We rent warehouse machines to logistics firms and want to add an autonomous reach truck that a standing driver can also take over.
Our trucks change hands weekly and get knocked about, so they must survive that and be quick to repair.

1. We will take 120 trucks a year, at no more than €85,000 each.
2. Rated load is 2,500 kg at 500 mm from the fork face. It must set that load into racking up to 2.5 m, and 1,800 kg pallets up to 4.0 m.
3. Our pallets are plastic, 1,100 × 1,100 × 150 mm. Each side has two fork openings 256 mm wide and 98 mm high, 444 mm between centres, under a 28 mm deck. The truck must set them on the floor and in racks, leaving 300 mm between pallet and truck legs.
4. Forks must interchange with our stock, to ISO 2328 class 2A.
5. Width is at most 1,400 mm. With a pallet carried, it must pass a 2.9 m high door and turn into racking from a 4.0 m aisle.
6. Empty mass with battery is at most 4,500 kg, the limit of our delivery lorries.
7. Supply is 48 V, to suit our chargers. One charge must last six hours at 20 full loads an hour, lifted to 3 m. The battery must be exchangeable on site with a hoist.
8. It must travel at 6 km/h with a driver and 1.2 m/s alone, and lift the full load at 0.2 m/s.
9. Fully laden, it must hold on a 4% slope with the power off. The driven wheel must keep its grip over 15 mm floor steps.
10. Driving itself, it must stop for a person anywhere around it.
11. The driver's whole standing place must be under an overhead guard.
12. Covers, wheels and hoses must be replaceable in our depots without welding.

**Design reasoning**

**What the load does to the truck**

1. **Load cases.** With the forks out, the load's centre lies 935 mm ahead of the load axle, so it tips with 2,500 × 0.935 = 2,340 kgm. The mast bears 2,500 × 9.81 × 1.036 = 25.4 kNm. I add 75 mm of side shift each way, because a driverless truck must correct its own aim.

**Getting a 1,100 mm pallet past two legs**

2. **A mast that rolls between two legs.**
   - A counterbalanced truck with the same mast carries the whole pallet ahead of its front axle. It needs 2,225 (tail radius) + 134 + 170 + 451 + 60 + 1,100 + 200 = 4,340 mm of aisle, over the 4.0 m limit.
   - Legs outside the pallet make the truck 1,100 + 2 × 50 + 2 × 155 = 1,510 mm wide, over 1,400.
   - The moving mast gives 1,260 mm of width. The price is that the legs leave only 838 mm between them, so a pallet goes down to the floor only when reached out.
3. **Reach of 700 mm.** This brings the pallet's back 367 mm ahead of the leg tips. Four 137.4 mm rollers run in channels on the legs' inner sides, two in each. A 50/36 mm cylinder under the battery pushes the mast out, and pulls it back with up to 16 kN at 170 bar (946 mm² × 17).
4. **The battery is ballast.** The 620 kg lead battery stands 1,363 mm behind the load axle and gives 845 kgm against tipping. Lead serves the price too: a lighter battery would need bought ballast. The rear skirt is 20 mm plate, which adds weight and takes knocks. The leg plates are 25 mm.

**Through a 2.9 m door, then up to 4 m**

5. **Three stages with free lift.** A two-stage mast needs 4.14 m of fork travel, so 2.07 m of stage travel and, with 730 mm for overlap and floor clearance, 2.80 m closed. Lifting the pallet over the legs raises it by another 171 mm, to 2.97 m. Here the forks rise 1,400 mm before the 2,330 mm mast grows. Two strokes of 1,600 then make 4,600 mm in all.
6. **One channel section, 170 × 56 × 16, S355.** It serves the legs and all mast stages, so one large roller size fits both; this helps the price. At full side shift one inner rail takes about 17.1 kNm of the load's moment: 17.1 × 10⁶ / 166,700 = 103 MPa.
7. **Cylinders.**
   - The 80 mm central ram needs about 2 × 2,945 kg × 9.81 / 5,027 mm² = 115 bar.
   - The two 55 mm side cylinders need about 140 bar, so the ram always moves first.
   - Leaf chains BL822 carry about 16 kN each against 84 kN.
8. **Pump.** 35 l/min lifts the forks at 0.23 m/s. At 140 bar that is 8.2 kW of oil power, so the motor is 11 kW.

**Keeping the driven wheel on the floor**

9. **Drive unit and caster on one rocker.** With a sprung caster, the drive wheel's share would change with the load. The rocker's arms are 250 and 330 mm, so the drive wheel gets 330/580 = 57% of the rear load with the caster trailing straight, and still 285/535 = 53% with it turned inward. It swings 2° each way, enough for 20 mm of step.
10. **Traction.** A 6 kW motor gives 26 Nm × 20.4 × 0.94 = 500 Nm, or 2.9 kN at the 343 mm wheel. Rolling on the level takes about 1.2 kN. At 2,200 rpm the truck does 1.94 m/s.
11. **Steering.** The motor's 70 Nm through 116:18 teeth gives about 430 Nm. Turning on the spot, some 13 kN rubs at about a quarter of the tyre's 140 mm width: 13,000 × 0.8 × 0.035 = 364 Nm, an estimate still to be tested. The steering gear is also the gearbox lid, which saves a piece.
12. **Brakes in the load wheels.** Reached out with full load, the drive wheel keeps only about 3 kN by estimate, too little to brake with. Each load wheel gets a 200 Nm spring-applied brake: 2 × 200 / 0.1335 = 3.0 kN.
13. **Load axles.** The worse wheel carries about 29 kN. At the 50 mm shoulder that is 29,000 × 41 / 12,270 = 97 MPa, in S355.

**Handling the pallet**

14. **Tilt and side shift.** The tilt frame hangs on a 60 mm shaft. The load's 18.8 kNm acts on a 70 mm cylinder at a lever of 419 mm: 45 kN, or 117 bar before the frame's own weight. The shifter slides on two more 60 mm rods. Its bars are class 2A, for bought forged forks.

**Lines that cross a moving mast**

15. Six hoses and one cable hang in a loop between body and mast, which gives the reach its slack. On the mast, hoses run over pulleys that share pins with the chain sheaves. A spring reel feeds the pallet camera.
16. The tank is filled with 30 litres. All rods out draw 7.6 + 3.5 + 0.9 = 12.

**Seeing people**

17. Five safety scanners: two on the skirt, two at the mast's foot turned 45° outward, and one watching the gap behind the mast. They drop the contactor and all three brakes.

**Making, at 120 a year**

- Chassis, carriages and guard: laser-cut plate, bent where needed and welded. Press tools would not pay back.
- Rails and bars: sawn, drilled and welded.
- Stubs, axles, hubs, pins: turned. Stubs and load axles are S355, because they are welded in.
- Gear case: sand-cast ductile iron, then bored. Its oval neck flares into two round rooms, which would take many welded pieces.
- Spur and steering gears: hobbed.
- Dash: thermoformed ABS. Tank: rotomoulded HDPE. Both suit cheap tools.
- Tilt shaft and rocker bores: cut after welding, because welding moves them. Shims take up the mast's and carriage's width.
- Bought: motors, brakes, cylinders, valves, bearings, rollers, chains, tyres, forks, bevel gears, battery, and electronics other than the valve driver board.

**Assembly and service**

1. Weld and coat the chassis; fit side panels and load wheels.
2. Build the drive unit and caster onto the rocker, raise it in and push its shaft through.
3. Fit reach cylinder, pump, motors, tank, valves and controllers.
4. Fit dash, guard and covers; roll in the battery.
5. Roll in the reach carriage, then crane in the nested mast, shim and bolt it.
6. Hang tilt frame, backrest and forks; lay lines, fill, bleed and calibrate.

To change the battery, reach the mast out, pull the battery plug, part the hose loop at its coupling and remove two screws. The tray then rolls 420 mm forward, under a hoist.

**Check against the brief**

The model that follows doesn't yet have the two side scanners and the slope sensor called for in this list, and they hold up its release.

- Price: not costed. Parts and labour at 120 a year, with the two side scanners, must be added up against €85,000 before release. Common channel and rollers, laser-cut plate and the lead battery serve it.
- 2,500 kg to 2.5 m, 1,800 kg pallets to 4.0 m: to be tested. I estimate 2,500 kg to 3 m and 2,100 kg on a pallet at 4 m.
- Pallets: met. With the pallet on the floor, the lowered forks lie 37 mm under its deck, and its back is 367 mm clear of the legs, where 300 is asked. In their openings the forks have at least 64 mm beside them and 16 under.
- Class 2A forks: met. The bars measure 407 mm over their outer edges and start 76 above the forks' underside, as the class asks.
- Width: met, 1,260 mm. Door: met, 2,614 mm over the roof antenna.
- Aisle: met, 2,225 + 1,050 + 200 = 3,475 mm.
- Mass: to be weighed. The budget is 3,200 kg; adding up the groups gives nearer 3,700. Both are under 4,500.
- 48 V: met, 24 cells × 2 V. Six hours: to be tested; I estimate 13 kWh from 15 usable.
- Battery exchange: met, though the hose loop must be parted. Rolled out, the battery's back stands at 1,528 − 420 = 1,108 mm, 32 ahead of the front cover.
- Driver's speed: met, 7 km/h against 6. Alone: met, 1.5 m/s body first against the 1.2 asked. Forks first it is held to 0.3 m/s, so its routes must run body first; only the way into racking needs the forks ahead, and it can back out with its tail toward either end of the aisle.
- Lifting speed: met, 0.23 m/s against 0.2.
- 4% slope: met. It takes 2.4 kN at the heavier mass; the load wheel brakes give 3.0.
- Floor steps: met, 20 mm with the caster trailing straight and 19 with it turned inward.
- People all round: missed. A wedge beside each side panel, up to 270 mm out (460 reached out), is not seen. Whoever crosses the fields into it stops the truck until he is out again or it is reset. Each side needs a safety scanner of its own that covers the wedge, also when reached out; its place within the 1,400 mm width has to be worked out, and the two add to the price.
- Overhead guard: met in cover. A roof ending at its second bar would leave 270 of the stand's 505 mm open, so the arms run on to a third bar at the tail and cover 2,080 − 1,555 = 525 mm. Across, they reach 540 mm from the truck's middle; the top rim beside the driver starts at 505. Their strength is to be tested: by estimate the two start to yield under 2 × 24,750 × 235 / 692 = 17 kN at the rear end, and the guard must pass a drop test to ISO 6055 before release.
- Depot repair: met for covers, wheels and hoses, which screws and threaded ports hold. New tyres need a press, and roller stubs are welded.
- Weekly knocks: not shown. Skirt, legs and scanner guards have to be bump-tested on the first truck.
- Mast sway is a further weak spot: about 55 mm sideways at the top with full load and side shift, by estimate. It stays open: we must ask you what clearance your racking leaves beside a pallet, and if that is too small the mast needs stiffer ties. Reaching is to be barred on slopes over 2%; the slope sensor for that isn't in the model yet.

design.py (build123d, millimetres) builds the pieces and their assembly, and ends with product, the parts list, where each made piece names the folder of its shop programs. Part 1 of 7:

FILE: design.py
"""Autonomous stand-on reach truck: 2500 kg at 500, three-stage mast, 48 V.

x runs from the load wheel axis to the rear, the truck's left side is -y, z is up.
"""
import math

from build123d import *


SIDES = (-1, 1)
TIGHT, SNUG, PRESS = 0.03, 0.01, 0.09  # interference of roller bearing seats (n6, P7), ball bearing seats (k5, M7) and bushes
EDGE_BREAK = 0.5  # on the cut edges of the body, the operator's entry, the backrest and the largest frame plates

# ---------------------------------------------------------------- chassis
GROUND = 70
TIP_X, SEAM_X, PANEL_SEAM_X = -128, 1190, 1850
REAR_X, CORNER_R = 2080, 200
LEG_Y, LEG_TOP, LEG_TOP_Y, LEG_SKIN, LEG_LID, ARCH_X = 630, 275, 458, 8, 10, 180
LEG_TOP_W, LEG_EDGE = LEG_Y - LEG_TOP_Y, 4
LEG_PLATE_Y, PLATE, LEG_FLOOR_T = 475, 25, 6
SPONSON_X, SPONSON_END = 1660, 1775
BODY_Y, SKIRT_T, SKIRT_TOP = 565, 20, 370
TUB_Y, TUB_X = BODY_Y - SKIRT_T, REAR_X - SKIRT_T
BULK_X, FRAME_T, FRAME_TOP, DECK_T = 1540, 15, 1340, 12
BAY_X, FRAME_Y, DECK_TOP, TOP_Z = BULK_X + FRAME_T, TUB_Y - FRAME_T, LEG_TOP + LEG_LID, FRAME_TOP + DECK_T
FLOOR_Z, WALL_Y, WALL_T = 320, 45, 8  # operator's stand
JAMB_D, JAMB_ANGLE, STEP_ANGLE, RIM_Y = 45, 30, 22, 505  # corner post and top rim beside the operator's entry
SHELF_X, SHELF_Z, SHELF_T = 1150, 1027, 8
SHELF_TOP = SHELF_Z + SHELF_T
LOAD_D, LOAD_W, LOAD_RIM = 267, 114, 165.1  # press-on tyre 10.5 x 4.5 x 6.5 inch
LOAD_SEATS, WHEEL_SEAT, DOWEL_DEPTH = (22, 77), (50, 80, 20), 14  # taper roller bearing 32010
AXLE_COLLAR, AXLE_BEVEL = 8, 9  # a load axle is welded on both sides of its leg plate
WHEEL_BRAKE, BRAKE_ROOM, BRAKE_CIRCLE, BRAKE_LEAD = (101, 142, 42), (98, 145, 44), 119, (45, -41)  # bore, outside and depth of a load wheel's brake and of its room in the hub

# ---------------------------------------------------------------- covers
PANEL_T, PANEL_X, PANEL_FOOT, PANEL_TOP = 3, 1170, 372, 1355
PANEL_BOSSES = [(1230, 420), (1230, 1200), (1800, 600), (1800, 1305)]
SIDE_VENTS = [(1378, 1092 + 26 * k) for k in range(9)]
COVER_X, COVER_Z, COVER_LEAN, COVER_Y, COVER_H, COVER_T = 1140, 1025, 12, 486, 394, 2
COVER_VENTS = [(s * 365, 88 + 27 * k) for s in (-1, 1) for k in range(8)]
KNOBS = [(-462, 266), (462, 266)]
COVER_SCREWS = [(1170, -200), (1170, 200)]
HOSE_GAP, LOOP_X = (-455, -305), 1181
LOOP_LINES = [(HOSE_GAP[0] + 12 + 21 * k, d) for k, d in enumerate((16,) * 6 + (14,))]
CLAMP_SCREWS, CLAMP_H = [(1220, -425), (1220, -335)], 22
DASH_X, DASH_FOOT, DASH_TOP, DASH_KNEE, DASH_TAIL, DASH_T = 1228, 1357, 1515, 1400, 1410, 4
HAND_WHEEL, DISH_Z, DISH_D = (1800, -250), 1402, 300
WHEEL_POSTS = [(HAND_WHEEL[0], HAND_WHEEL[1] + s * 55) for s in (-1, 1)]
LEVERS, LEVER_COUNT, LEVER_PITCH, KEY_SWITCH = (1320, 225), 5, 50, (1320, -130)  # travel, lift, reach, tilt and side shift
STOP_BUTTONS, REAR_BUTTON = [(1355, s * 430) for s in SIDES], (-330, 1250)  # one at each side and one behind
DASH_POSTS = [(LEVERS[0], LEVERS[1] + s * 140) for s in SIDES] + [(LEVERS[0], -420)]
REAR_SCREWS_Y, REAR_SCREWS_Z = (-330, 0), (400, FRAME_TOP + DECK_T / 2)
PAD_SCREWS = [(1720, 900), (1720, 1180)]
PEDAL, PEDAL_SIZE, PEDAL_HOLE = (1700, 290), (160, 130), (1814, FLOOR_Z + 25)
REAR_SCANNERS, SCANNER_GUARDS = [(s * 295, 190) for s in SIDES], (108, 245)  # they hang head down and scan at 150
MAST_SCANNER_Z, GAP_SCANNER_Y, BRACKET_T = 265, 215, 8  # they stand head up and scan at 305, over the legs
HORN, HORN_Y = 64, 252  # the reach base's two horns turn the front scanners 45 degrees outward

# ---------------------------------------------------------------- guard and roof box
POST_X, POST_Y, POST_W, POST_T, POST_DEPTH, POST_FOOT = 1208, 490, 50, 5, 145, 20
POST_Z, POST_KNEE, POST_LEAN = TOP_Z + POST_FOOT, 200, 7.5
ROOF_TOP, ROOF_H, ROOF_END = 2350, 80, 2080  # over the operator's whole stand
POST_BOLTS, POST_BOLT_Y, POST_HOLE_X = (1238, 1324), 507, 1281
ROOF_BARS, REAR_BAR_X, ROOF_BAR_Z, ROOF_SLATS = (1345, 1760), 2050, 2300, (1430, 1510, 1590, 1670, 1865, 1945)  # the first two bars carry the roof box
LAMP_Y, BEACON_X, BEACON_EARS = 435, 1510, (-58, 58)
ROOF_HOLE_X, BOX_HOLE_Y, CABLE_HOLE = 1410, -35, 25
SCREEN_AT, SCREEN_H, SCREEN_BOLTS = 165, 235, (25, 210)
SCREEN_SCREWS = [(-450, 110), (-450, 185)]
BOX_Y, BOX_W, BOX_Z, BOX_H, BOX_T, BASE_T = -215, 170, 2400, 190, 2, 5
BOX_X, BOX_SEAM, BOX_END, BOX_CHIN, BOX_BASE_X = 1160, 1395, 2050, 60, 1300
NOSE_SCREWS, HOOD_SCREWS, HOOD_SCREW_Z = (1325, 1370), (1440, 2000), 20
ROOF_CAMERA_Z, ROOF_CAMERA_SCREWS = 85, (-64, 64)
PORT_AT, PORT_D = (-42, 144), 40
ANTENNA_X, DOME_AT, COMPUTER_X, ROUTER_X = 1357, (-58, 160), 1590, 1900

# ---------------------------------------------------------------- reach and mast
RAIL_D, RAIL_W, RAIL_T, RAIL_PITCH = 170, 56, 16, 60
MAST_X, MAST_Y, MAST_FOOT, MAST_TOP = 801, 370, 105, 2330
MAST_BACK, MIDDLE_Y, INNER_Y = MAST_X + RAIL_D / 2, MAST_Y - RAIL_PITCH, MAST_Y - 2 * RAIL_PITCH
STAGE_FOOT, TIE_T = 115, 20
ROLLER_W, ROLLER_PLAY, COLLAR, SHIM = 37, 0.3, 5, 1.5
STUB_D, STUB_PLAY, STUB_BEVEL = 50, 0.08, 5  # a stub goes right through its plate
LIP_W, LIP_T, LIP_BEVEL, LIP_FOOT, LIP_L = 40, 25, 8, 275, 2030
LIP_X = MAST_BACK - RAIL_T - 1.5 - LIP_T
BIG_ROLLER, SMALL_ROLLER = RAIL_D - 2 * RAIL_T - 2 * ROLLER_PLAY, 107.7
FOOT_ROLLER_Z, HEAD_ROLLER_X, HEAD_ROLLER_Z = 190, LIP_X - ROLLER_PLAY - SMALL_ROLLER / 2, 2275
REACH, MAIN_LIFT, FREE_LIFT, LIFTED = 700, 1600, 1400, 430
REACH_Z, REACH_ROLLERS = LEG_TOP - RAIL_D / 2, (700, 1330)
CHEEK_T, MAST_SHIM, BEAM_TOP, BASE_X, BASE_WINDOW_X, REACH_COLLAR = 12, 3, 262, 680, 1055, 10
CHEEK_Y = MAST_Y + MAST_SHIM
BEAM_Y, TIE_Y = CHEEK_Y + CHEEK_T, MAST_Y + TIE_T
STOP_X, STOP_BOLTS = -95, (-35, 35)
MAST_PADS, MAST_BOLT_PITCH = (400, 1000), 80
MAST_BOLTS = [z + k * MAST_BOLT_PITCH for z in MAST_PADS for k in (-1, 0, 1)]
CHEEK_X, CHEEK_TOP, LUG_WALL_X = 1065, 1325, 1020
LIFT_BORE, RAM_BORE, REACH_BORE, TILT_BORE, SHIFT_BORE = (55, 65, 45), (80, 90, 60), (50, 62, 36), (70, 80, 32), (63, 73, 32)  # bore, tube and rod
JACK_X, JACK_Y, JACK_L, HEAD_Z, HEAD_T = 925, 336, 1845, 2270, 60
TIE_END, TOP_TIE_T, TOP_TIE_Y = 1185, 40, 430
TOP_TIE_FRONT = 1100  # behind the chains and hoses
STAY_X, STAY_Z, STAY_T, STAY_FRONT, STAY_BACK = 988, 1540, 15, 1046, 1066
STAY_GAP, STAY_LUG_T, SHOULDER = 8, 20, (12, 30)  # the lug's float under the tie, and its screw's shoulder
STAY_LUG_TOP = STAY_Z - STAY_GAP - MAST_FOOT
MIDDLE_TIES, MIDDLE_TIE_X, MIDDLE_TIE_Y = (130, 1400), 950, 300
SHEAVE_D, PULLEY_D, PULLEY_W, CHAIN, CHAIN_PIN = 132, 140, 46, 24, 9.6  # leaf chain BL822, 84 kN
ANCHOR_STUD, ANCHOR_RISE, NUT_H = 135, 60, 14.8  # each anchor can be drawn down by 45
CHAIN_R = (SHEAVE_D + CHAIN) / 2
SHEAVE_X, SHEAVE_Y, SHEAVE_Z, ANCHOR_X = 1002, 200, 2165, 924
HEAD_X, HEAD_Y, HANGER_T, SHEAVE_SEATS, PIN_PLAY = 1042, INNER_Y + 6, 20, (50, 56), 0.05
GUSSET_Y, GUSSET_DROP = MIDDLE_Y - 2 - HANGER_T, 220  # in line with the middle rail's web
HOSE_Y = SHEAVE_Y - (ROLLER_W + PULLEY_W) / 2 - 1
HANGER_Y = SHEAVE_Y - ROLLER_W / 2 - PULLEY_W - SHIM - HANGER_T
RAM_X, RAM_FOOT, RAM_L, RAM_PAD_Z, RAM_SCREWS = 840, 480, 840, 1150, (-40, 40)
LOW_TIE, HIGH_TIE, LOW_ANCHOR_Z = (300, RAM_FOOT), (1130, 1250), 330
CROSSHEAD_Z, CROSSHEAD_H, CROSSHEAD_T, RAM_SHEAVE_Z = 1600, 195, 70, 1700
RAM_CHAIN_Y = CROSSHEAD_T / 2 + SHIM + ROLLER_W / 2
RAM_HOSE_Y = RAM_CHAIN_Y + (ROLLER_W + PULLEY_W) / 2 + 1
HOSE_D, HOSE_PITCH, LIFT_HOSE_D = 9, 9.5, 16  # the four tilt and shift hoses, and the ram's
GRIP, GRIP_SCREWS, LOW_GRIP_Z, CARRIAGE_GRIP = (58, 22, 30), (-24, 24), 463, (781, 940)  # the mast's hose clamps
REEL, REEL_BOLTS = (925, 1481), [(x, 1308) for x in (905, 965, 1025)]
UPPER_TIE, JUNCTION_Y, JUNCTION_Z, COUPLING_H = (1042, 1150), -290, 1160, 40
UPPER_TIE_TOP = UPPER_TIE[1] + BEAM_TOP - MAST_FOOT
LIFT_ENCODER, REACH_ENCODER = (740, -125), (150, 195)
LUG_T, LUG_R, LUG_H, EYE_W, PIN_D, WASHER_T = 15, 28, 40, 30, 30, 5
EYE_R, EYE_BUSH_D, PIN_HEAD, PIN_FLAT, KEEPER = 27, 34, (40, 5), 16, (12, 30, 6)
LUG_GAP = EYE_W + 1
PIN_L = LUG_GAP + 2 * LUG_T
FOOT_T, FOOT_BOLTS = 20, (-46, 46)  # the reach cylinder's foot
REACH_PINS = (TUB_X - FOOT_T - LUG_H, LUG_WALL_X + TIE_T + LUG_H)

# ---------------------------------------------------------------- fork carriage; u, w run aft and up from the tilt pivot
PIVOT_X, PIVOT_Z, TILT_DOWN, TILT_UP, SHIFT = 530, 1020, 4, 5, 75
CARRIAGE_Y, CARRIAGE_ROLLERS = INNER_Y - RAIL_PITCH, (FOOT_ROLLER_Z + LIFTED, 1100)
CROSS_X, CROSS_Z, CROSS_H = 670, (745, 990), 80
ARM_Y, ARM_SHIM, FRAME_END_Y, ROD_D, ROD_LEAD = 342, 3, 375, 60, 1.5
BUSH_D, BUSH_BORE, GROOVE_W, GROOVE_DEPTH = 70, ROD_D + 0.3, 4, 1  # the play lets the rods bend under load
GUARD_Y, GUARD_X, GUARD_T = 546, 568, 6
ROD_U, ROD_W, CARRIER_Y = -135, (-125, -415), 257
SHIFT_U, SHIFT_W, CARRIER_END, NOSE_R = -72, -250, 52, 52
TILT_CLAMPS, CARRIAGE_CLAMPS, GUSSET_CLAMPS = [(-70, -30), (-80, -350)], [(220, 60), (220, -330)], [(-70, 60), (-70, -30)]  # holes that hold the plates for boring
TILT_BEAM_U, TILT_BEAM_H, TILT_W, TILT_PIN, TILT_LUG_H, TILT_STROKE = -35, 120, -420, (760, 601), 46, 68
ANCHOR_PLATE_Z, ANCHOR_PLATE_T = TILT_PIN[1] + TILT_LUG_H, 40
FORK_U, BLADE_W, FORK_Y, FORK_W, FORK_T, FORK_L = -265, -505, 208, 100, 45, 1070
BAR_L, BAR_H, BAR_T, BAR_LIP, BAR_STEP, BAR_FLANK, BAR_SPAN, BAR_LIFT = 640, 100, 40, 16, 13, 20, 407, 76  # ISO 2328 class 2A
BAR_ROOT = BAR_LIP + BAR_STEP * math.tan(math.radians(BAR_FLANK))
BAR_U, BAR_FOOT = FORK_U + FORK_T, BLADE_W - FORK_T + BAR_LIFT
BAR_TOP = BAR_FOOT + BAR_SPAN
HOOK_H, HOOK_STEP, LATCH_U, LATCH_D, NOTCH_W = 35, 12, 9, 15, 16
FORK_TOP = BAR_TOP - BLADE_W + HOOK_H - HOOK_STEP
NOTCHES = [s * (FORK_Y + 52 * k) for s in SIDES for k in (-2, -1, 0, 1)]
FORK_STOPS = [(s * (BAR_L / 2 - 11), 30) for s in SIDES]
REST_U, REST_Y, REST_TOP, REST_FOOT, REST_T, REST_D, REST_RAIL, REST_PITCH = -100, 500, 300, -230, 10, 50, 85, 143
REST_BOLTS, CAMERA_Y, CAMERA_SCREWS, REST_EYE = (-62.5, -202.5), 130, (-15, 15), (-462, 35)
PALLET, PALLET_H, PALLET_DECK, PALLET_RIM, PALLET_GAP = 1100, 150, 28, 7, 60

# ---------------------------------------------------------------- drive unit, about the steering axis
DRIVE_X, DRIVE_Y = 1800, -280
DRIVE_D, DRIVE_W, DRIVE_RIM = 343, 140, 203.2  # press-on tyre 13.5 x 5.5 x 8 inch
AXLE_Z = DRIVE_D / 2
SPUR_M, SPUR_TEETH, BEVEL_TEETH = 3, (17, 63), (6, 33)
STEER_M, STEER_TEETH, STEER_RANGE = 4, (18, 116), 95
STEER_ANGLE = 360 * 16.5 / STEER_TEETH[1]
BEVEL_Y, STEER_GAP = SPUR_M * sum(SPUR_TEETH) / 2, STEER_M * sum(STEER_TEETH) / 2
BOWL_R, CASE_Y, CASE_FLOOR, CASE_TOP = 102, 186, 375, 445
COVER_RIM = (246, 18)  # diameter and width of the rim that the cover is screwed to
NECK_Y, NECK_DEPTH, NECK = 129, 102, [(240, 170), (300, 120), (330, 120), (368, 170)]  # heights and widths
FLANGE_Y, SHAFT_SEATS, CROWN_END = -25, (12, 67), 165
CROWN_SPLINE, SPLINE_START, SPLINE_NECK = (1.5, 30), 104, (41, 16)  # involute spline: module and teeth; its neck's diameter and width
SPUR_SPLINE = (6, 23, 28, 6)  # ISO 14 medium: splines, bore, outside and width
BREATHER, FILLER_THREAD = (12, 1.5), (16, 1.5)
RIM_D, RIM_REACH, OIL_WAYS, OIL_WAY_D, OIL_WAY_END, VENT_AT = 272, 236, [(s * 46, NECK_Y) for s in SIDES], 11, AXLE_Z + 81, (-137, 0)
DRAIN, FILLER_Z, GASKET_T, GASKET_GAP, LID_T = (0, 88), 400, 1.5, 1.25, 8
LID_Y = CASE_Y + GASKET_GAP + LID_T
BEVEL_SEAT, BEVEL_CONE, BEVEL_CUP = (30, 62, 17.25), 16, 14  # taper roller bearing 30206 to ISO 355: d, D and T, B, C
BEVEL_MOUTH, BEVEL_FOOT, BEVEL_CLEAR, BEVEL_SHIM = 265, 282, 57, 1
CONE_FOOT, CONE_TOP = BEVEL_FOOT + BEVEL_CUP - BEVEL_SEAT[2], CASE_FLOOR - BEVEL_CUP + BEVEL_SEAT[2]
INPUT_SEAT, INPUT_Z = (40, 68, 15), 453  # ball bearing 6008
SPUR_Z, SPUR_W, STEER_W, GEAR_KEYWAY, MOTOR_KEYWAY = 392, 30, 30, (8, 15.8), (6, 13.8)
RING, SWIVEL, PILOT, GEAR_T, RIM_BOLT_SINK = (300, 430, 40), (56, 150, 24), 3, 24, 12
DOWEL_SLOT = (10, 8, 14)  # length, width and depth of the second dowel's slot in the lid
RING_Z = CASE_TOP + GEAR_T
RING_FOOT, DRIVE_PLATE_Z = RING_Z - PILOT, RING_Z + RING[2] - 2 * PILOT
MOTOR_Z, MOTOR_H, MOTOR_SEAT, STEER_SEAT = DRIVE_PLATE_Z + PLATE, 330, 110, 84
BRAKE_HUB, BRAKE_KEY = (2, 40), (25, 8, 4, MOTOR_H + 21, 32)
PUMP, PUMP_Z, PUMP_T, MOUNT_H = (1665, -60), 702, 8, 20
PUMP_FOOT = PUMP_Z + MOUNT_H
PUMP_BOLTS = [(PUMP[1] + s * 65, z) for s in (-1, 1) for z in (600, 645)]
TANK_Y, TANK_Z, TANK, TANK_T, CRADLE_T = -345, 965, (420, 310, 290), 5, 6
TANK_GAP, STRAP_Z, LIP_H = 12, (30, TANK[2] + 28), 50
TANK_X, TRAY_L = BAY_X + CRADLE_T + TANK_GAP + TANK[0] / 2, TANK[0] + 2 * CRADLE_T + TANK_GAP + 6
TRAY_BOLTS = [(TANK_Y + s * 130, z) for s in (-1, 1) for z in (TANK_Z + 100, TANK_Z + 235)]
TANK_FILLER, SUCTION, RETURN, DIP_END, ELBOW_H = (152, -95), (47, 50), (-158, -100), 30, 35
FILTER_X, FILTER_Z, FILTER_PORT, FILTER_BOLTS = 1876, TANK_Z + TANK[2] + ELBOW_H, 22, (-25, 25)

# ---------------------------------------------------------------- rear axle: drive unit and caster share one rocker
CASTER_X, CASTER_Y, CASTER_D, CASTER_W, TRAIL = 1830, 300, 180, 65, 45
CASTER_ARM_Z, CASTER_ARM_T, CASTER_ARM_W, CASTER_SEAT, CASTER_BORE = 225, 20, 190, 32, 30
ROCKER_Y, ROCKER_Z, ROCKER_X, ROCKER_HUB = -30, 305, (BAY_X + 5, TUB_X - 5 - PLATE), 55
ROCKER_GAP, ROCKER_STOP_D, CASTER_STOP, DRIVE_STOP_Y = 15, 40, (1990, 370), -445
ROCKER_BOLTS, ROCKER_CAP_T, ROCKER_CLAMPS = (-50, 50), 8, [(-60, 140), (200, -50)]

# ---------------------------------------------------------------- electrics
BATTERY, BATTERY_X, BATTERY_PLAY, TRAY_T, TRAY_SCREW_Z = (330, 990, 655), 1363, 2, 4, 40
TRAY_Z, TRAY_Y, TRAY_LENGTH, TRAY_H, TRAY_SIDE_T, EAR_T = DECK_TOP + 4, BATTERY[1] / 2 + BATTERY_PLAY, BATTERY[0] + 4 * TRAY_T, 62, 10, 12
TRAY_ROLLER, TRAY_AXLES = (17, 47, 12), (1230, 1496)
GUIDE_L, GUIDE_Y, GUIDE_FOOT, TRAY_TRAVEL, WATER_Y = 150, LEG_PLATE_Y - RAIL_W - 2, BEAM_TOP + 4, 420, 120
VALVE, VALVE_PORTS, VALVE_COILS, GAUGE_PORTS = (1370, -385), (-72, -36, 0, 36, 72), (-60, -20, 20, 60), [(x, -60, 55) for x in (-40, 40)]
PLUG, PLUG_SIZE, PLUG_BOLTS, PLUG_FLANGE, PLUG_LATCH, PLUG_L = (1176, 395), (40, 96), [(0, -59), (0, 59)], 12, -50, 180
SINK_T, SINK_BOLTS = 10, [(x, y) for x in (1237, 1345) for y in (-210, 495)]
SINK_TOP = SHELF_TOP + SINK_T
CONTROLLER, BRANCH_FUSE = (150, 200, 70, 5, 3), (50, 88, 35, 2, 0)  # length, width, height, power terminals, keyed sockets
UNITS = {"traction": (1440, 400, *CONTROLLER), "pump": (1440, 180, *CONTROLLER), "steering": (1440, 5, 150, 110, 50, 2, 3), "converter": (1440, -130, 150, 110, 55, 2, 2),
         "contactor": (1322, 430, 70, 100, 90, 2, 1), "fuse": (1325, 290, 50, 110, 35, 2, 0), "safety": (1295, 45, 120, 140, 90, 0, 25), "distribution": (1323, 177, 70, 110, 50, 0, 6),
         "control fuse": (1255, 290, *BRANCH_FUSE), "steering fuse": (1255, 195, *BRANCH_FUSE), "key fuse": (1255, 385, *BRANCH_FUSE)}
TERMINAL_PITCH, SOCKET_PITCH = 32, 22
BOARD, BOARD_SIZE, BOARD_T, BOARD_LIFT = (1275, -105), (90, 130), 1.6, 10

PITCH = {3: 0.5, 5: 0.8, 6: 1, 8: 1.25, 10: 1.5, 12: 1.75, 14: 2, 16: 2, 20: 2.5}
CLEAR = {3: 3.2, 5: 5.5, 6: 6.6, 8: 9, 10: 11, 12: 13.5, 14: 15.5, 16: 17.5}
ACROSS_FLATS = {3: 5.5, 5: 8, 6: 10, 8: 13, 10: 16, 12: 18, 14: 21, 16: 24, 22: 27}
UP, DOWN, FORE, AFT, LEFT, RIGHT = (0, 0, 1), (0, 0, -1), (-1, 0, 0), (1, 0, 0), (0, -1, 0), (0, 1, 0)
ON_FLOOR = (Align.CENTER, Align.CENTER, Align.MIN)


# ================================================================ sketch helpers
def sin(a):
    return math.sin(math.radians(a))


def cos(a):
    return math.cos(math.radians(a))


def ring(d, count, start=0, at=(0, 0)):
    """Points of a bolt circle."""
    return [(at[0] + d / 2 * cos(start + 360 * k / count), at[1] + d / 2 * sin(start + 360 * k / count)) for k in range(count)]


def square(a, b, at=(0, 0)):
    """The corners of a bolt rectangle."""
    return [(at[0] + i * a / 2, at[1] + j * b / 2) for i in SIDES for j in SIDES]


def sized(spots, d):
    return [(x, y, d) for x, y in spots]


def rect(x0, x1, y0, y1, r=0):
    return [(x0, y0, r), (x1, y0, r), (x1, y1, r), (x0, y1, r)]


def both(half):
    """An outline that is symmetric about the x axis, from one half."""
    return half + [(p[0], -p[1], *p[2:]) for p in reversed(half)]


def polygon(points):
    """Corners (x, y) or (x, y, radius)."""
    with BuildSketch() as sketch:
        Polygon(*[p[:2] for p in points], align=None)
        for p in points:
            if len(p) > 2 and p[2]:
                fillet(sketch.vertices().sort_by_distance((p[0], p[1], 0))[0], p[2])
    return sketch.sketch


def shape(outline, holes=(), windows=(), slots=(), at=(0, 0), on=Plane.XY):
    """A plate's face: an outline or a diameter, less holes (x, y, d), windows and slots (x, y, length, width); at becomes its origin."""
    with BuildSketch() as sketch:
        if isinstance(outline, list):
            add(polygon(outline))
        elif isinstance(outline, Sketch):
            add(outline)
        else:
            Circle(outline / 2)
        for window in windows:
            add(polygon(window), mode=Mode.SUBTRACT)
        for x, y, d in holes:
            with Locations((x, y)):
                Circle(d / 2, mode=Mode.SUBTRACT)
        for x, y, length, width in slots:
            with Locations((x, y)):
                SlotOverall(max(length, width), min(length, width), rotation=90 * (width > length), mode=Mode.SUBTRACT)
    return on * Pos(-at[0], -at[1]) * sketch.sketch


def openings(spots, length, width, r, on=Plane.XY):
    """A pattern of vents."""
    with BuildSketch() as sketch:
        with Locations(*spots):
            RectangleRounded(length, width, r)
    return on * sketch.sketch


def folded(path, t, at=(0, 0), on=Plane.XY):
    """The section of a bent sheet that lies to the left of path (to the right if t < 0); a corner's third number is its inside radius."""
    ways = [(Vector(*b[:2]) - Vector(*a[:2])).normalized() for a, b in zip(path, path[1:])]
    near, far = [], []
    for p, a, b in zip(path, ways[:1] + ways, ways + ways[-1:]):
        q = Vector(*p[:2]) + Vector(-a.Y - b.Y, a.X + b.X) * (t / (1 + a.dot(b)))
        radii = (p[2] + abs(t), p[2]) if len(p) > 2 else (0, 0)
        radii = radii if a.cross(b).Z * t > 0 else radii[::-1]
        near.append((p[0], p[1], radii[0]))
        far.append((q.X, q.Y, radii[1]))
    return shape(near + far[::-1], at=at, on=on)


def turned(points):
    """Half the section of a turned piece, from (diameter, z) corners."""
    return shape([(p[0] / 2, *p[1:]) for p in points], on=Plane.XZ)


def sleeve(bore, outside, z0, z1, c=0.5):
    """Half the section of a tube with broken edges."""
    return turned([(bore, z0 + c), (bore + 2 * c, z0), (outside - 2 * c, z0), (outside, z0 + c), (outside, z1 - c), (outside - 2 * c, z1), (bore + 2 * c, z1), (bore, z1 - c)])


def channel():
    """The rolled section of mast rails and reach channels."""
    half = [(RAIL_D / 2, 0), (RAIL_D / 2, RAIL_W), (RAIL_D / 2 - RAIL_T, RAIL_W), (RAIL_D / 2 - RAIL_T, RAIL_T)]
    return shape(half + [(-x, y) for x, y in reversed(half)])


def gear(module, teeth, play=0):
    """Involute teeth of 20 degrees with a backlash of 0.05 modules, one tooth on +x; with play, the room that they take in a splined hub."""
    pitch = module * teeth / 2
    base, root, tip = pitch * cos(20), pitch - 1.25 * module, pitch + module + 3 * play
    involute = lambda r: math.degrees(math.tan(math.acos(min(base / r, 1))) - math.acos(min(base / r, 1)))
    half = lambda r: 90 / teeth - math.degrees((0.025 * module - play) / pitch) + involute(pitch) - involute(r)
    start, blend = max(base, root), min(0.55 * module, 0.8 * (base - root)) * (base > root)
    spread = math.degrees(0.7 * blend / root) / half(root)
    edges = []
    for k in range(teeth):
        on = lambda r, s, k=k: (r * cos(360 * k / teeth + s * half(r)), r * sin(360 * k / teeth + s * half(r)))
        edges += [Edge.make_three_point_arc(on(start, s), on((start + tip) / 2, s), on(tip, s)) for s in SIDES]
        edges += [Edge.make_line(on(tip, -1), on(tip, 1)), Edge.make_line(on(root, 1 + spread), on(root, -1 - spread, k + 1))]
        if blend:
            edges += [Edge.make_line(on(root + blend, s), on(start, s)) for s in SIDES]
            edges += [Edge.make_three_point_arc(on(root + blend, s), on(root + 0.29 * blend, s * (1 + spread / 3)), on(root, s * (1 + spread))) for s in SIDES]
    with BuildSketch() as sketch:
        add(Face(Wire(edges)))
    return sketch.sketch


def splines(count, bore, outside, width):
    """The section of a straight-sided spline, one rib on +x."""
    with BuildSketch() as sketch:
        Circle(bore / 2)
        with PolarLocations(outside / 4, count):
            Rectangle(outside / 2, width)
    return sketch.sketch


# ================================================================ feature helpers, used inside BuildPart
def facing(point, way):
    """A place whose z axis looks the given way."""
    return Plane(point, x_dir=RIGHT if abs(way[0]) > 0.5 else AFT, z_dir=way).location


def drill(mouths, way, d, depth):
    """Holes whose mouths look the given way."""
    with Locations(*[facing(p, way) for p in mouths]):
        Cylinder(d / 2, depth, align=(Align.CENTER, Align.CENTER, Align.MAX), mode=Mode.SUBTRACT)


def tap(mouths, way, d, depth):
    """Blind threads, with the tapping drill two pitches deeper."""
    drill(mouths, way, d, depth)
    drill(mouths, way, d - PITCH[d], depth + 2 * PITCH[d])


def lead_in(mouths, way, d, size=1):
    with Locations(*[facing(p, way) for p in mouths]):
        Cone(d / 2, d / 2 + size, size, align=(Align.CENTER, Align.CENTER, Align.MAX), mode=Mode.SUBTRACT)


def block(x0, x1, y0, y1, z0, z1, mode=Mode.ADD):
    with Locations((x0, y0, z0)):
        Box(x1 - x0, y1 - y0, z1 - z0, align=Align.MIN, mode=mode)


def studs(feet, way, d, height):
    with Locations(*[facing(p, way) for p in feet]):
        Cylinder(d / 2, height, align=ON_FLOOR)


def break_edges(p, t, size, free=lambda at: True, windows=lambda at: False):
    """Chamfers the cut outline of a sheet t thick on both its faces, where it lies free, and the chosen edges of its windows. With a size of 0 the sheet stays as it is cut."""
    faces = [f for f in p.faces() if 2 * f.area > t * sum(e.length for e in f.edges())]
    rims = [e for f in faces for e in f.outer_wire().edges()]
    mouths = [e for f in faces for w in f.inner_wires() for e in w.edges() if not e.is_closed]
    if size:
        chamfer([e for e in rims if rims.count(e) == 1 and free(e @ 0.5)] + [e for e in mouths if windows(e @ 0.5)], size)


def level(spots, z):
    return [(p[0], p[1], z) for p in spots]


def keyseat(d, width, depth, z, length, s=1):
    """A DIN 6885 seat on the +x side of a shaft along z, or with s = -1 opposite."""
    extrude(shape(rect(-width / 2, width / 2, z - length / 2, z + length / 2, width / 2 - 0.01), on=Plane.YZ.offset(s * (d / 2 - depth))), depth + 1, dir=(s, 0, 0), mode=Mode.SUBTRACT)


# ================================================================ patterns that two pieces share
STEER_AT = ring(2 * STEER_GAP, 1, STEER_ANGLE)[0]
RING_INNER_BOLTS, RING_OUTER_BOLTS = ring(326, 8, 22.5), ring(404, 8, 22.5)
SWIVEL_INNER_BOLTS, SWIVEL_OUTER_BOLTS = ring(76, 4, 45), ring(132, 4, 45)
CASE_BOLTS, CASE_DOWELS = ([ring(264, 1, a)[0] for a in angles] for angles in ((20, 160, 215, 270, 325), (190, 350)))
RIM_BOLTS = [(s * x, y) for s in SIDES for x, y in ((124, 110), (104, 186))]
WHEEL_BRAKE_BOLTS, BRAKE_DOWELS = ring(BRAKE_CIRCLE, 6), ring(BRAKE_CIRCLE, 3, 30)
CASE_COVER_BOLTS, RETAINER_BOLTS, WHEEL_BOLTS = ring(224, 8, 22.5), ring(78, 3, 90), ring(100, 5)
MOTOR_BOLTS, STEER_BOLTS, BRAKE_BOLTS, PUMP_SCREWS = square(210, 210), square(96, 96), ring(150, 3), square(146, 146)
ENCODER_BOLTS, VALVE_BOLTS, PAIR = [(-25, 0), (25, 0)], square(140, 90), [(-30, 0), (30, 0)]
JUNCTION_BOLTS = [(JUNCTION_Y + s * 50, JUNCTION_Z + 45) for s in SIDES]
BOARD_PLUGS = [(0, 54)] + [(x, -52) for x in (-24, -8, 8, 24)]
BOARD_HOLES = square(BOARD_SIZE[0] - 10, BOARD_SIZE[1] - 10)
COMPUTER, ROUTER = (260, 130), (130, 100)
COMPUTER_SOCKETS, ROUTER_SOCKETS = 7, 3
BRACKET_BOLTS = [(s * 32, MAST_FOOT - PLATE / 2 - MAST_SCANNER_Z) for s in SIDES]
HORN_FACES = [Pos(BASE_X - HORN / 2, s * (HORN_Y + HORN / 2), MAST_SCANNER_Z) * Rot(0, 0, -45 * s) * facing((0, 0, 0), AFT) for s in SIDES]


def moved(spots, at):
    return [(x + at[0], y + at[1]) for x, y in spots]


def unit_holes(x, y, length, width):
    """Two screws on the diagonal of a unit's base."""
    return [(x + s * (length / 2 - 8), y + s * (width / 2 - 8)) for s in SIDES]


def socket_spots(length, width, count):
    """Rows of sockets from a unit's front end."""
    across = min(count, (width - 50) // SOCKET_PITCH + 1)
    return [(12 - length / 2 + SOCKET_PITCH * (k // across), SOCKET_PITCH * (k % across - (across - 1) / 2)) for k in range(count)]


def round_corner(r, a, onward=0):
    """A point of the right rear corner, a degrees round from the side and so far on along its tangent."""
    return REAR_X - CORNER_R + r * sin(a) + onward * cos(a), BODY_Y - CORNER_R + r * cos(a) - onward * sin(a)


def to_jamb(r):
    """The corner whose radius r leads from the right side round to the corner post."""
    return round_corner(r, 0, r * sin(JAMB_ANGLE / 2) / cos(JAMB_ANGLE / 2))


RIM_R = CORNER_R - PANEL_T - 1
JAMB = round_corner(RIM_R - JAMB_D / 2, JAMB_ANGLE)


# ================================================================ chassis
def make_leg_plate(edge=EDGE_BREAK):
    with BuildPart() as p:
        windows = [rect(x, x + 200, REACH_Z - 45, REACH_Z + 45, 40) for x in (220, 470, 720, 970)]
        holes = [(0, 0, 60), (*BRAKE_LEAD, 9)] + sized(WHEEL_BRAKE_BOLTS, 6)
        extrude(shape([(TIP_X, GROUND, 50), (BULK_X, GROUND), (BULK_X, LEG_TOP), (TIP_X, LEG_TOP)], [(x, LOAD_D / 2 + z, d) for x, z, d in holes], windows, at=(0, GROUND)), PLATE)
        break_edges(p, PLATE, edge, lambda at: at.X < BULK_X - 1 and at.Y < LEG_TOP - GROUND - 1)
    return p.part


def make_leg_side():
    with BuildPart() as p:
        extrude(shape([(ARCH_X, GROUND), (SEAM_X, GROUND), (SEAM_X, LEG_TOP), (40, LEG_TOP), (40, LEG_TOP - 10), (165, LEG_TOP - 10, 110)], at=(0, GROUND)), LEG_SKIN)
    return p.part


def make_leg_top():
    """Both long edges are dressed."""
    with BuildPart() as p:
        extrude(shape(both([(TIP_X, -LEG_TOP_W / 2, 10), (SEAM_X, -LEG_TOP_W / 2)])), LEG_LID)
        for s in SIDES:
            y = s * LEG_TOP_W / 2
            extrude(shape([(y, LEG_LID - LEG_EDGE), (y, LEG_LID), (y - s * LEG_EDGE, LEG_LID)], on=Plane.YZ), SEAM_X, both=True, mode=Mode.SUBTRACT)
    return p.part


def make_leg_floor():
    with BuildPart() as p:
        extrude(shape(rect(0, SEAM_X - ARCH_X - LEG_LID, 0, LEG_Y - LEG_SKIN - LEG_PLATE_Y - PLATE)), LEG_FLOOR_T)
    return p.part


def make_leg_end():
    with BuildPart() as p:
        extrude(shape(rect(0, LEG_Y - LEG_SKIN - LEG_PLATE_Y - PLATE, 0, LEG_TOP - GROUND), [(60, 30, 15)]), LEG_LID)
    return p.part


def make_leg_nose():
    with BuildPart() as p:
        extrude(shape(rect(0, LEG_Y - 4 - LEG_PLATE_Y - PLATE, 0, 20)), LEG_SKIN)
    return p.part


def make_reach_channel():
    with BuildPart() as p:
        extrude(channel(), BULK_X - TIP_X)
        drill([(x, 0, STOP_X - TIP_X) for x in STOP_BOLTS], LEFT, 12, RAIL_T)
    return p.part


def make_reach_stop():
    with BuildPart() as p:
        extrude(shape(rect(-26, 26, -55, 55, 4), [(0, y, CLEAR[12]) for y in STOP_BOLTS]), PLATE)
    return p.part


def make_skirt(edge=EDGE_BREAK):
    """Rolled bumper plate, which is also counterweight; it is cut down at the operator's step."""
    with BuildPart() as p:
        extrude(folded(both([(SEAM_X, -BODY_Y), (REAR_X, -BODY_Y, CORNER_R - SKIRT_T)]), SKIRT_T, at=(REAR_X, 0)), SKIRT_TOP - GROUND)
        step = [(REAR_X - CORNER_R, WALL_Y + WALL_T), (REAR_X + 5, WALL_Y + WALL_T), (REAR_X + 5, BODY_Y + 5), round_corner(CORNER_R + 25, STEP_ANGLE), round_corner(0, 0)]
        extrude(shape(step, at=(REAR_X, 0), on=Plane.XY.offset(FLOOR_Z - GROUND)), SKIRT_TOP, mode=Mode.SUBTRACT)
        holes = [(ROCKER_Y, ROCKER_Z, ROD_D + 0.5)] + sized(REAR_SCANNERS, CABLE_HOLE) + sized([p for at in REAR_SCANNERS for p in moved(PAIR, at)], CLEAR[6])
        holes += [(ROCKER_Y + y, ROCKER_Z, 12) for y in ROCKER_BOLTS] + [(y, REACH_Z, CLEAR[16]) for y in FOOT_BOLTS]
        for y, z, d in holes:
            drill([(0, y, z - GROUND)], AFT, d, SKIRT_T)
        break_edges(p, SKIRT_T, edge)
    return p.part


def make_scanner_guard():
    """Welded on above and below each rear scanner; the upper right one is also a footstep."""
    with BuildPart() as p:
        extrude(shape(both([(0, -70), (120, -60, 25)])), LEG_LID)
    return p.part


def make_cover_tab():
    """It stands on the skirt and takes a screw of the rear cover."""
    with BuildPart() as p:
        z = REAR_SCREWS_Z[0] - SKIRT_TOP
        extrude(shape(both([(0, -20), (z + 20, -20, 8)]), [(z, 0, 6)]), FRAME_T)
    return p.part


def make_sponson():
    with BuildPart() as p:
        extrude(folded([(SEAM_X + 2, -LEG_Y), (SPONSON_X, -LEG_Y, 10), (SPONSON_END - 13, -BODY_Y - 7)], LEG_SKIN, at=(SEAM_X, -LEG_Y)), LEG_TOP - GROUND + 4)
    return p.part


def make_sponson_top():
    with BuildPart() as p:
        extrude(shape([(SEAM_X + 2, LEG_Y), (SPONSON_X, LEG_Y, 18), (SPONSON_END - 13, BODY_Y + 7), (SPONSON_END - 13, BODY_Y), (SEAM_X + 2, BODY_Y)], at=(SEAM_X, BODY_Y)), LEG_LID)
    return p.part


def make_deck():
    """Flush with the legs' tops, so that the battery rolls out onto them."""
    with BuildPart() as p:
        extrude(shape(rect(0, BULK_X - SEAM_X, -TUB_Y, TUB_Y)), LEG_LID)
    return p.part


def make_bulkhead(edge=EDGE_BREAK):
    with BuildPart() as p:
        outline = [(TUB_Y, GROUND), (TUB_Y, DECK_TOP), (FRAME_Y, DECK_TOP), (FRAME_Y, FRAME_TOP)]
        holes = sized(PUMP_BOLTS + TRAY_BOLTS, CLEAR[8]) + sized(moved(ENCODER_BOLTS, REACH_ENCODER), CLEAR[6]) + [(REACH_ENCODER[0], REACH_ENCODER[1] - 60, CABLE_HOLE), (TANK_Y, TANK_Z + STRAP_Z[1], 15)]
        holes.append((ROCKER_Y, ROCKER_Z, ROD_D + 0.5))
        ways = [rect(-70, 70, REACH_Z - 45, REACH_Z + 45, 12), rect(-175, 35, 1120, 1310, 20), rect(-470, -190, 600, 960, 50)]
        extrude(shape(outline + [(-y, z) for y, z in reversed(outline)], holes, ways, at=(0, GROUND)), FRAME_T)
        break_edges(p, FRAME_T, edge, lambda at: at.Y < 1)
    return p.part


def make_side_frame():
    with BuildPart() as p:
        outline = [(SEAM_X, DECK_TOP), (BAY_X, DECK_TOP), (BAY_X, FLOOR_Z), (PANEL_SEAM_X - 5, FLOOR_Z), (PANEL_SEAM_X - 5, FRAME_TOP), (SEAM_X, FRAME_TOP)]
        windows = [rect(1270, 1490, 400, 960, 50), rect(1320, 1440, 1075, 1305, 20)]
        extrude(shape(outline, sized(PANEL_BOSSES, CLEAR[8]) + sized(PAD_SCREWS, CLEAR[6]), windows, at=(SEAM_X, DECK_TOP)), FRAME_T)
        tap([(0, TRAY_SCREW_Z, FRAME_T / 2)], FORE, 8, 20)
    return p.part


def make_shelf():
    with BuildPart() as p:
        x, (left, right) = PLUG[0] + PLUG_SIZE[0] / 2 + 1, (PLUG[1] + s * (PLUG_SIZE[1] / 2 + 1) for s in SIDES)
        outline = [(SEAM_X, -FRAME_Y), (BULK_X, -FRAME_Y), (BULK_X, FRAME_Y), (SEAM_X, FRAME_Y), (SEAM_X, COVER_Y - 5), (SHELF_X, COVER_Y - 5, 5),
                   (SHELF_X, right, 3), (x, right, 3), (x, left, 3), (SHELF_X, left, 3),
                   (SHELF_X, HOSE_GAP[1], 5), (SEAM_X + 15, HOSE_GAP[1], 8), (SEAM_X + 15, HOSE_GAP[0], 8), (SEAM_X, HOSE_GAP[0])]
        holes = sized(SINK_BOLTS + moved(VALVE_BOLTS, VALVE), CLEAR[8]) + sized(COVER_SCREWS + CLAMP_SCREWS + moved(PLUG_BOLTS, PLUG), 6)
        extrude(shape(outline, holes, at=(SEAM_X, 0)), SHELF_T)
    return p.part


def make_battery_keeper():
    """Under the shelf, 9 above the battery's case: the battery can neither tip nor jump out of its tray."""
    with BuildPart() as p:
        block(-170, 0, -5, 5, -70, 0)
    return p.part


def make_top_plate(edge=EDGE_BREAK):
    """It runs on along the right panel as a rim, to the corner post."""
    with BuildPart() as p:
        rim = [(BAY_X, RIM_Y, 30), (JAMB[0] - 35, RIM_Y, 30), (*round_corner(RIM_R - JAMB_D - 3, JAMB_ANGLE, JAMB_D / 2 + 1), 20), (*round_corner(RIM_R, JAMB_ANGLE, JAMB_D / 2 + 1), 20),
               (*to_jamb(RIM_R), RIM_R), (BAY_X + 35, BODY_Y - CORNER_R + RIM_R, 10), (BAY_X + 15, TUB_Y, 10)]
        outline = [(SEAM_X, -TUB_Y), (PANEL_SEAM_X, -TUB_Y), (PANEL_SEAM_X, -BODY_Y + PANEL_T), (REAR_X - PANEL_T, -BODY_Y + PANEL_T, CORNER_R - PANEL_T), (REAR_X - PANEL_T, WALL_Y + WALL_T),
                   (BAY_X, WALL_Y + WALL_T), *rim, (SEAM_X, TUB_Y), (SEAM_X, COVER_Y + 3), (POST_X + 6, COVER_Y + 3), (POST_X + 6, -COVER_Y - 3), (SEAM_X, -COVER_Y - 3)]
        holes = [(x, s * POST_BOLT_Y, CLEAR[16]) for x in POST_BOLTS for s in SIDES] + sized([(POST_HOLE_X, -POST_Y - POST_W / 2), HAND_WHEEL], CABLE_HOLE)
        extrude(shape(outline, holes, [rect(1350, 1480, -200, 330, 20)], at=(BAY_X, 0)), DECK_T)
        tap([(REAR_X - PANEL_T - BAY_X, y, DECK_T / 2) for y in REAR_SCREWS_Y], AFT, 6, 14)
        break_edges(p, DECK_T, edge, lambda at: at.X > -1 and at.Y > WALL_Y)
    return p.part


def make_corner_post():
    """The round jamb of the operator's entry, which is 440 wide; it carries the right panel's end."""
    with BuildPart() as p:
        extrude(shape(JAMB_D), FRAME_TOP - FLOOR_Z)
    return p.part


def make_partition(edge=EDGE_BREAK):
    with BuildPart() as p:
        outline = [(BAY_X, FLOOR_Z), (TUB_X, FLOOR_Z), (TUB_X, SKIRT_TOP + 1), (REAR_X - PANEL_T, SKIRT_TOP + 1), (REAR_X - PANEL_T, FRAME_TOP), (BAY_X, FRAME_TOP)]
        extrude(shape(outline, [(*PEDAL_HOLE, CABLE_HOLE)] + [(FILTER_X + x, FILTER_Z, CLEAR[8]) for x in FILTER_BOLTS], at=(BAY_X, FLOOR_Z)), WALL_T)
        break_edges(p, WALL_T, edge, lambda at: at.X > REAR_X - PANEL_T - BAY_X - 1)
    return p.part


def floor_outline(inset, front_y):
    return [(BAY_X + inset, front_y + inset), (TUB_X - inset, front_y + inset), (TUB_X - inset, TUB_Y - inset, CORNER_R - SKIRT_T - inset), (BAY_X + inset, TUB_Y - inset)]


def make_floor():
    with BuildPart() as p:
        extrude(shape(floor_outline(0, WALL_Y), sized(unit_holes(*PEDAL, *PEDAL_SIZE), 5), at=(BAY_X, WALL_Y)), DECK_T)
    return p.part


def make_floor_mat():
    with BuildPart() as p:
        (x, y), (a, b) = PEDAL, (v / 2 + 3 for v in PEDAL_SIZE)
        extrude(shape(floor_outline(20, WALL_Y), [(*JAMB, JAMB_D + 16)], [rect(x - a, x + a, y - b, y + b, 5)], at=(BAY_X, WALL_Y)), 5)
    return p.part


def make_cover_bar():
    with BuildPart() as p:
        extrude(shape(rect(-FRAME_Y, FRAME_Y, -20, 20), [(y, 0, 8) for y, _ in KNOBS]), 10)
    return p.part


def lug(height):
    """One cheek of a clevis."""
    with BuildPart() as p:
        extrude(shape([(-height, -LUG_R), (LUG_R, -LUG_R, LUG_R - 2), (LUG_R, LUG_R, LUG_R - 2), (-height, LUG_R)], [(0, 0, PIN_D)]), LUG_T)
    return p.part


def make_lug():
    return lug(LUG_H)


def make_tilt_lug():
    return lug(TILT_LUG_H)


def make_reach_foot():
    """It carries the reach cylinder's lugs, and is bolted to the skirt once the rocker is in."""
    with BuildPart() as p:
        extrude(shape(rect(-64, 64, -32, 32, 8), [(y, 0, 16) for y in FOOT_BOLTS]), FOOT_T)
    return p.part


def make_clevis_pin():
    """Hardened and ground. The flat of its head lies against a keeper, so that it turns in the eye's bush and never in the lugs."""
    with BuildPart() as p:
        d, head, top = PIN_D - PIN_PLAY, PIN_HEAD[0], PIN_L + PIN_HEAD[1]
        revolve(turned([(0, 0), (d - 2, 0), (d, 1), (d, PIN_L), (head, PIN_L), (head, top - 1), (head - 2, top), (0, top)]), Axis.Z)
        block(-head, -PIN_FLAT, -head, head, PIN_L, top, Mode.SUBTRACT)
        tap([(0, 0, 0)], DOWN, 10, 24)
    return p.part


def make_pin_keeper():
    """Welded to a lug."""
    with BuildPart() as p:
        extrude(shape(rect(-KEEPER[0], 0, -KEEPER[1] / 2, KEEPER[1] / 2)), KEEPER[2])
    return p.part


def make_eye_bush():
    """Grease comes through its hole into the pockets of its bore, which are not drawn."""
    with BuildPart() as p:
        revolve(sleeve(PIN_D, EYE_BUSH_D + TIGHT, -EYE_W / 2, EYE_W / 2), Axis.Z)
        drill([(EYE_BUSH_D / 2 + 1, 0, 0)], AFT, 4, 4)
    return p.part


def make_washer(bore, d, t):
    with BuildPart() as p:
        extrude(shape(d, [(0, 0, bore)]), t)
    return p.part


def make_pin_washer():
    return make_washer(CLEAR[10], 38, WASHER_T)


def make_end_washer():
    return make_washer(CLEAR[12], 60, WASHER_T)


def make_rod_washer():
    return make_washer(CLEAR[12], BUSH_D - 2, WASHER_T)

# ================================================================ load wheels; z runs outward from the leg plate
def make_load_axle():
    """A 5 fillet goes round the collar, and a second weld fills the bevel behind; that is ground flush before the reach channel covers it."""
    with BuildPart() as p:
        end, d, spigot, foot = LOAD_SEATS[1] + WHEEL_SEAT[2] - 0.5, WHEEL_SEAT[0] + TIGHT, 59.6, 1 - PLATE
        revolve(turned([(0, foot), (spigot - 2 * AXLE_BEVEL, foot), (spigot, foot + AXLE_BEVEL), (spigot, 0), (76, 0), (76, AXLE_COLLAR), (60, AXLE_COLLAR), (60, LOAD_SEATS[0] - 2),
                        (58.5, LOAD_SEATS[0]), (d, LOAD_SEATS[0]), (d, end - 1), (d - 2, end), (0, end)]), Axis.Z)
        tap([(0, 0, end)], UP, 12, 24)
    return p.part


def load_hub_blank():
    d, low, high = WHEEL_SEAT[1] - TIGHT, LOAD_SEATS[0] + WHEEL_SEAT[2], LOAD_SEATS[1]
    return [(d + 2, 6), (LOAD_RIM - 2, 6), (LOAD_RIM, 7), (LOAD_RIM, 110), (LOAD_RIM - 2, 112), (d + 2, 112), (d, 111), (d, high), (72, high), (72, low), (d, low), (d, 7)]


def make_load_hub():
    """The brake lies in a room in its inner face, where three dowels drive the rotor."""
    with BuildPart() as p:
        revolve(turned(load_hub_blank()), Axis.Z)
        revolve(turned(rect(*BRAKE_ROOM[:2], 0, BRAKE_ROOM[2])), Axis.Z, mode=Mode.SUBTRACT)
        drill(level(BRAKE_DOWELS, BRAKE_ROOM[2]), DOWN, 8, DOWEL_DEPTH)
        drill(level(BRAKE_DOWELS, BRAKE_ROOM[2]), DOWN, 7.8, DOWEL_DEPTH + 1.5)
    return p.part


def make_wheel_brake():
    """Magnet, springs and fixed discs of a load wheel's brake."""
    with BuildPart() as p:
        bore, d, h = WHEEL_BRAKE
        revolve(turned([(bore, 0), (d - 1, 0), (d, 0.5), (d, h - 1), (d - 2, h), (d - 7, h), (d - 7, h - 4), (d - 3, h - 4), (d - 3, h - 12), (bore, h - 12)]), Axis.Z)
        drill(level(WHEEL_BRAKE_BOLTS, h - 12), UP, CLEAR[6], h)
        drill(level(WHEEL_BRAKE_BOLTS, h - 12), UP, 11, 7)
    return p.part


def make_wheel_brake_rotor():
    """The brake's screws go in through its six large holes. It is centred in the brake, and floats on the hub's three dowels in holes to ISO 273 fine."""
    with BuildPart() as p:
        bore, d, h = WHEEL_BRAKE
        revolve(turned([(bore, h - 11.9), (d - 3.2, h - 11.9), (d - 3.2, h - 4.1), (d - 7.2, h - 4.1), (d - 7.2, h), (bore, h)]), Axis.Z)
        drill(level(WHEEL_BRAKE_BOLTS, h), UP, 11, 12)
        drill(level(BRAKE_DOWELS, h), UP, 8.4, 12)
    return p.part


def make_cone_spacer():
    """The end screw clamps both cones on it; it is faced at assembly until the wheel has 0.05 of end play."""
    with BuildPart() as p:
        revolve(sleeve(WHEEL_SEAT[0] + 0.3, 58, 0, LOAD_SEATS[1] - LOAD_SEATS[0] - WHEEL_SEAT[2]), Axis.Z)
    return p.part


def make_hub_cap():
    with BuildPart() as p:
        d = WHEEL_SEAT[1] + 0.05
        revolve(turned([(70, 102), (d - 1.5, 102), (d, 103.5), (d, 112), (104, 112), (104, 116), (98, 120), (60, 126), (0, 126), (0, 117), (70, 117)]), Axis.Z)
    return p.part


def make_tyre(d, width, rim):
    with BuildPart() as p:
        bore = rim - PRESS
        revolve(turned([(bore, 0), (bore + 14, 0), (bore + 18, 2), (d, 7, 12), (d, width - 7, 12), (bore + 18, width - 2), (bore + 14, width), (bore, width)]), Axis.Z)
    return p.part


def race(d, outside, width, play):
    """The line that parts the two rings of a bearing; the rolling elements are drawn with the inner one."""
    low, high = d + 0.4 * (outside - d) + 2 * play, d + 0.7 * (outside - d) + 2 * play
    return [(low, 0), (low, width / 4 - play), (high, width / 4 - play), (high, 3 * width / 4 + play), (low, 3 * width / 4 + play), (low, width)]


def make_inner_ring(d, outside, width, own=None):
    """A taper roller bearing's cone has a width of its own, from its back face at z = 0."""
    with BuildPart() as p:
        top, line = own or width, race(d, outside, width, 0)
        revolve(turned([(d, top - 1), (d, 1), (d + 2, 0), *line[:-1], (line[-1][0], top), (d + 2, top)]), Axis.Z)
    return p.part


def make_outer_ring(d, outside, width, own=None):
    """A taper roller bearing's cup has a width of its own, from its back face at the top."""
    with BuildPart() as p:
        foot, line = width - (own or width), race(d, outside, width, 0.03)
        revolve(turned([(outside, width - 1), (outside, foot + 1), (outside - 2, foot), (line[0][0], foot), *line[1:], (outside - 2, width)]), Axis.Z)
    return p.part


def make_lip_seal():
    with BuildPart() as p:
        revolve(turned([(60, 0), (80, 0), (80, 8), (76, 8), (76, 2), (64, 2), (64, 7), (60, 7)]), Axis.Z)
    return p.part


# ================================================================ covers
def side_panel(tail, edge):
    """Lime side panel with a front flange and a column of vents; tail is its way aft."""
    with BuildPart() as p:
        at = (PANEL_X, -BODY_Y)
        extrude(folded([(PANEL_X, -BODY_Y + 32), (PANEL_X, -BODY_Y, 6), *tail], PANEL_T, at=at), PANEL_TOP - PANEL_FOOT)
        corner = [(PANEL_X - 5, 1280), (PANEL_X + 12, 1280), (PANEL_X + 12, PANEL_TOP, 60), (PANEL_X + 100, PANEL_TOP), (PANEL_X + 100, PANEL_TOP + 5), (PANEL_X - 5, PANEL_TOP + 5)]
        extrude(shape(corner, at=(PANEL_X, PANEL_FOOT), on=Plane.XZ), 40, both=True, mode=Mode.SUBTRACT)
        extrude(openings(moved(SIDE_VENTS, (-PANEL_X, -PANEL_FOOT)), 86, 8, 3, Plane.XZ.offset(-10)), 20, mode=Mode.SUBTRACT)
        break_edges(p, PANEL_T, edge, windows=lambda at: at.Y < 1)
    return p.part


def make_left_panel(edge=EDGE_BREAK):
    return side_panel([(PANEL_SEAM_X - 2, -BODY_Y)], edge)
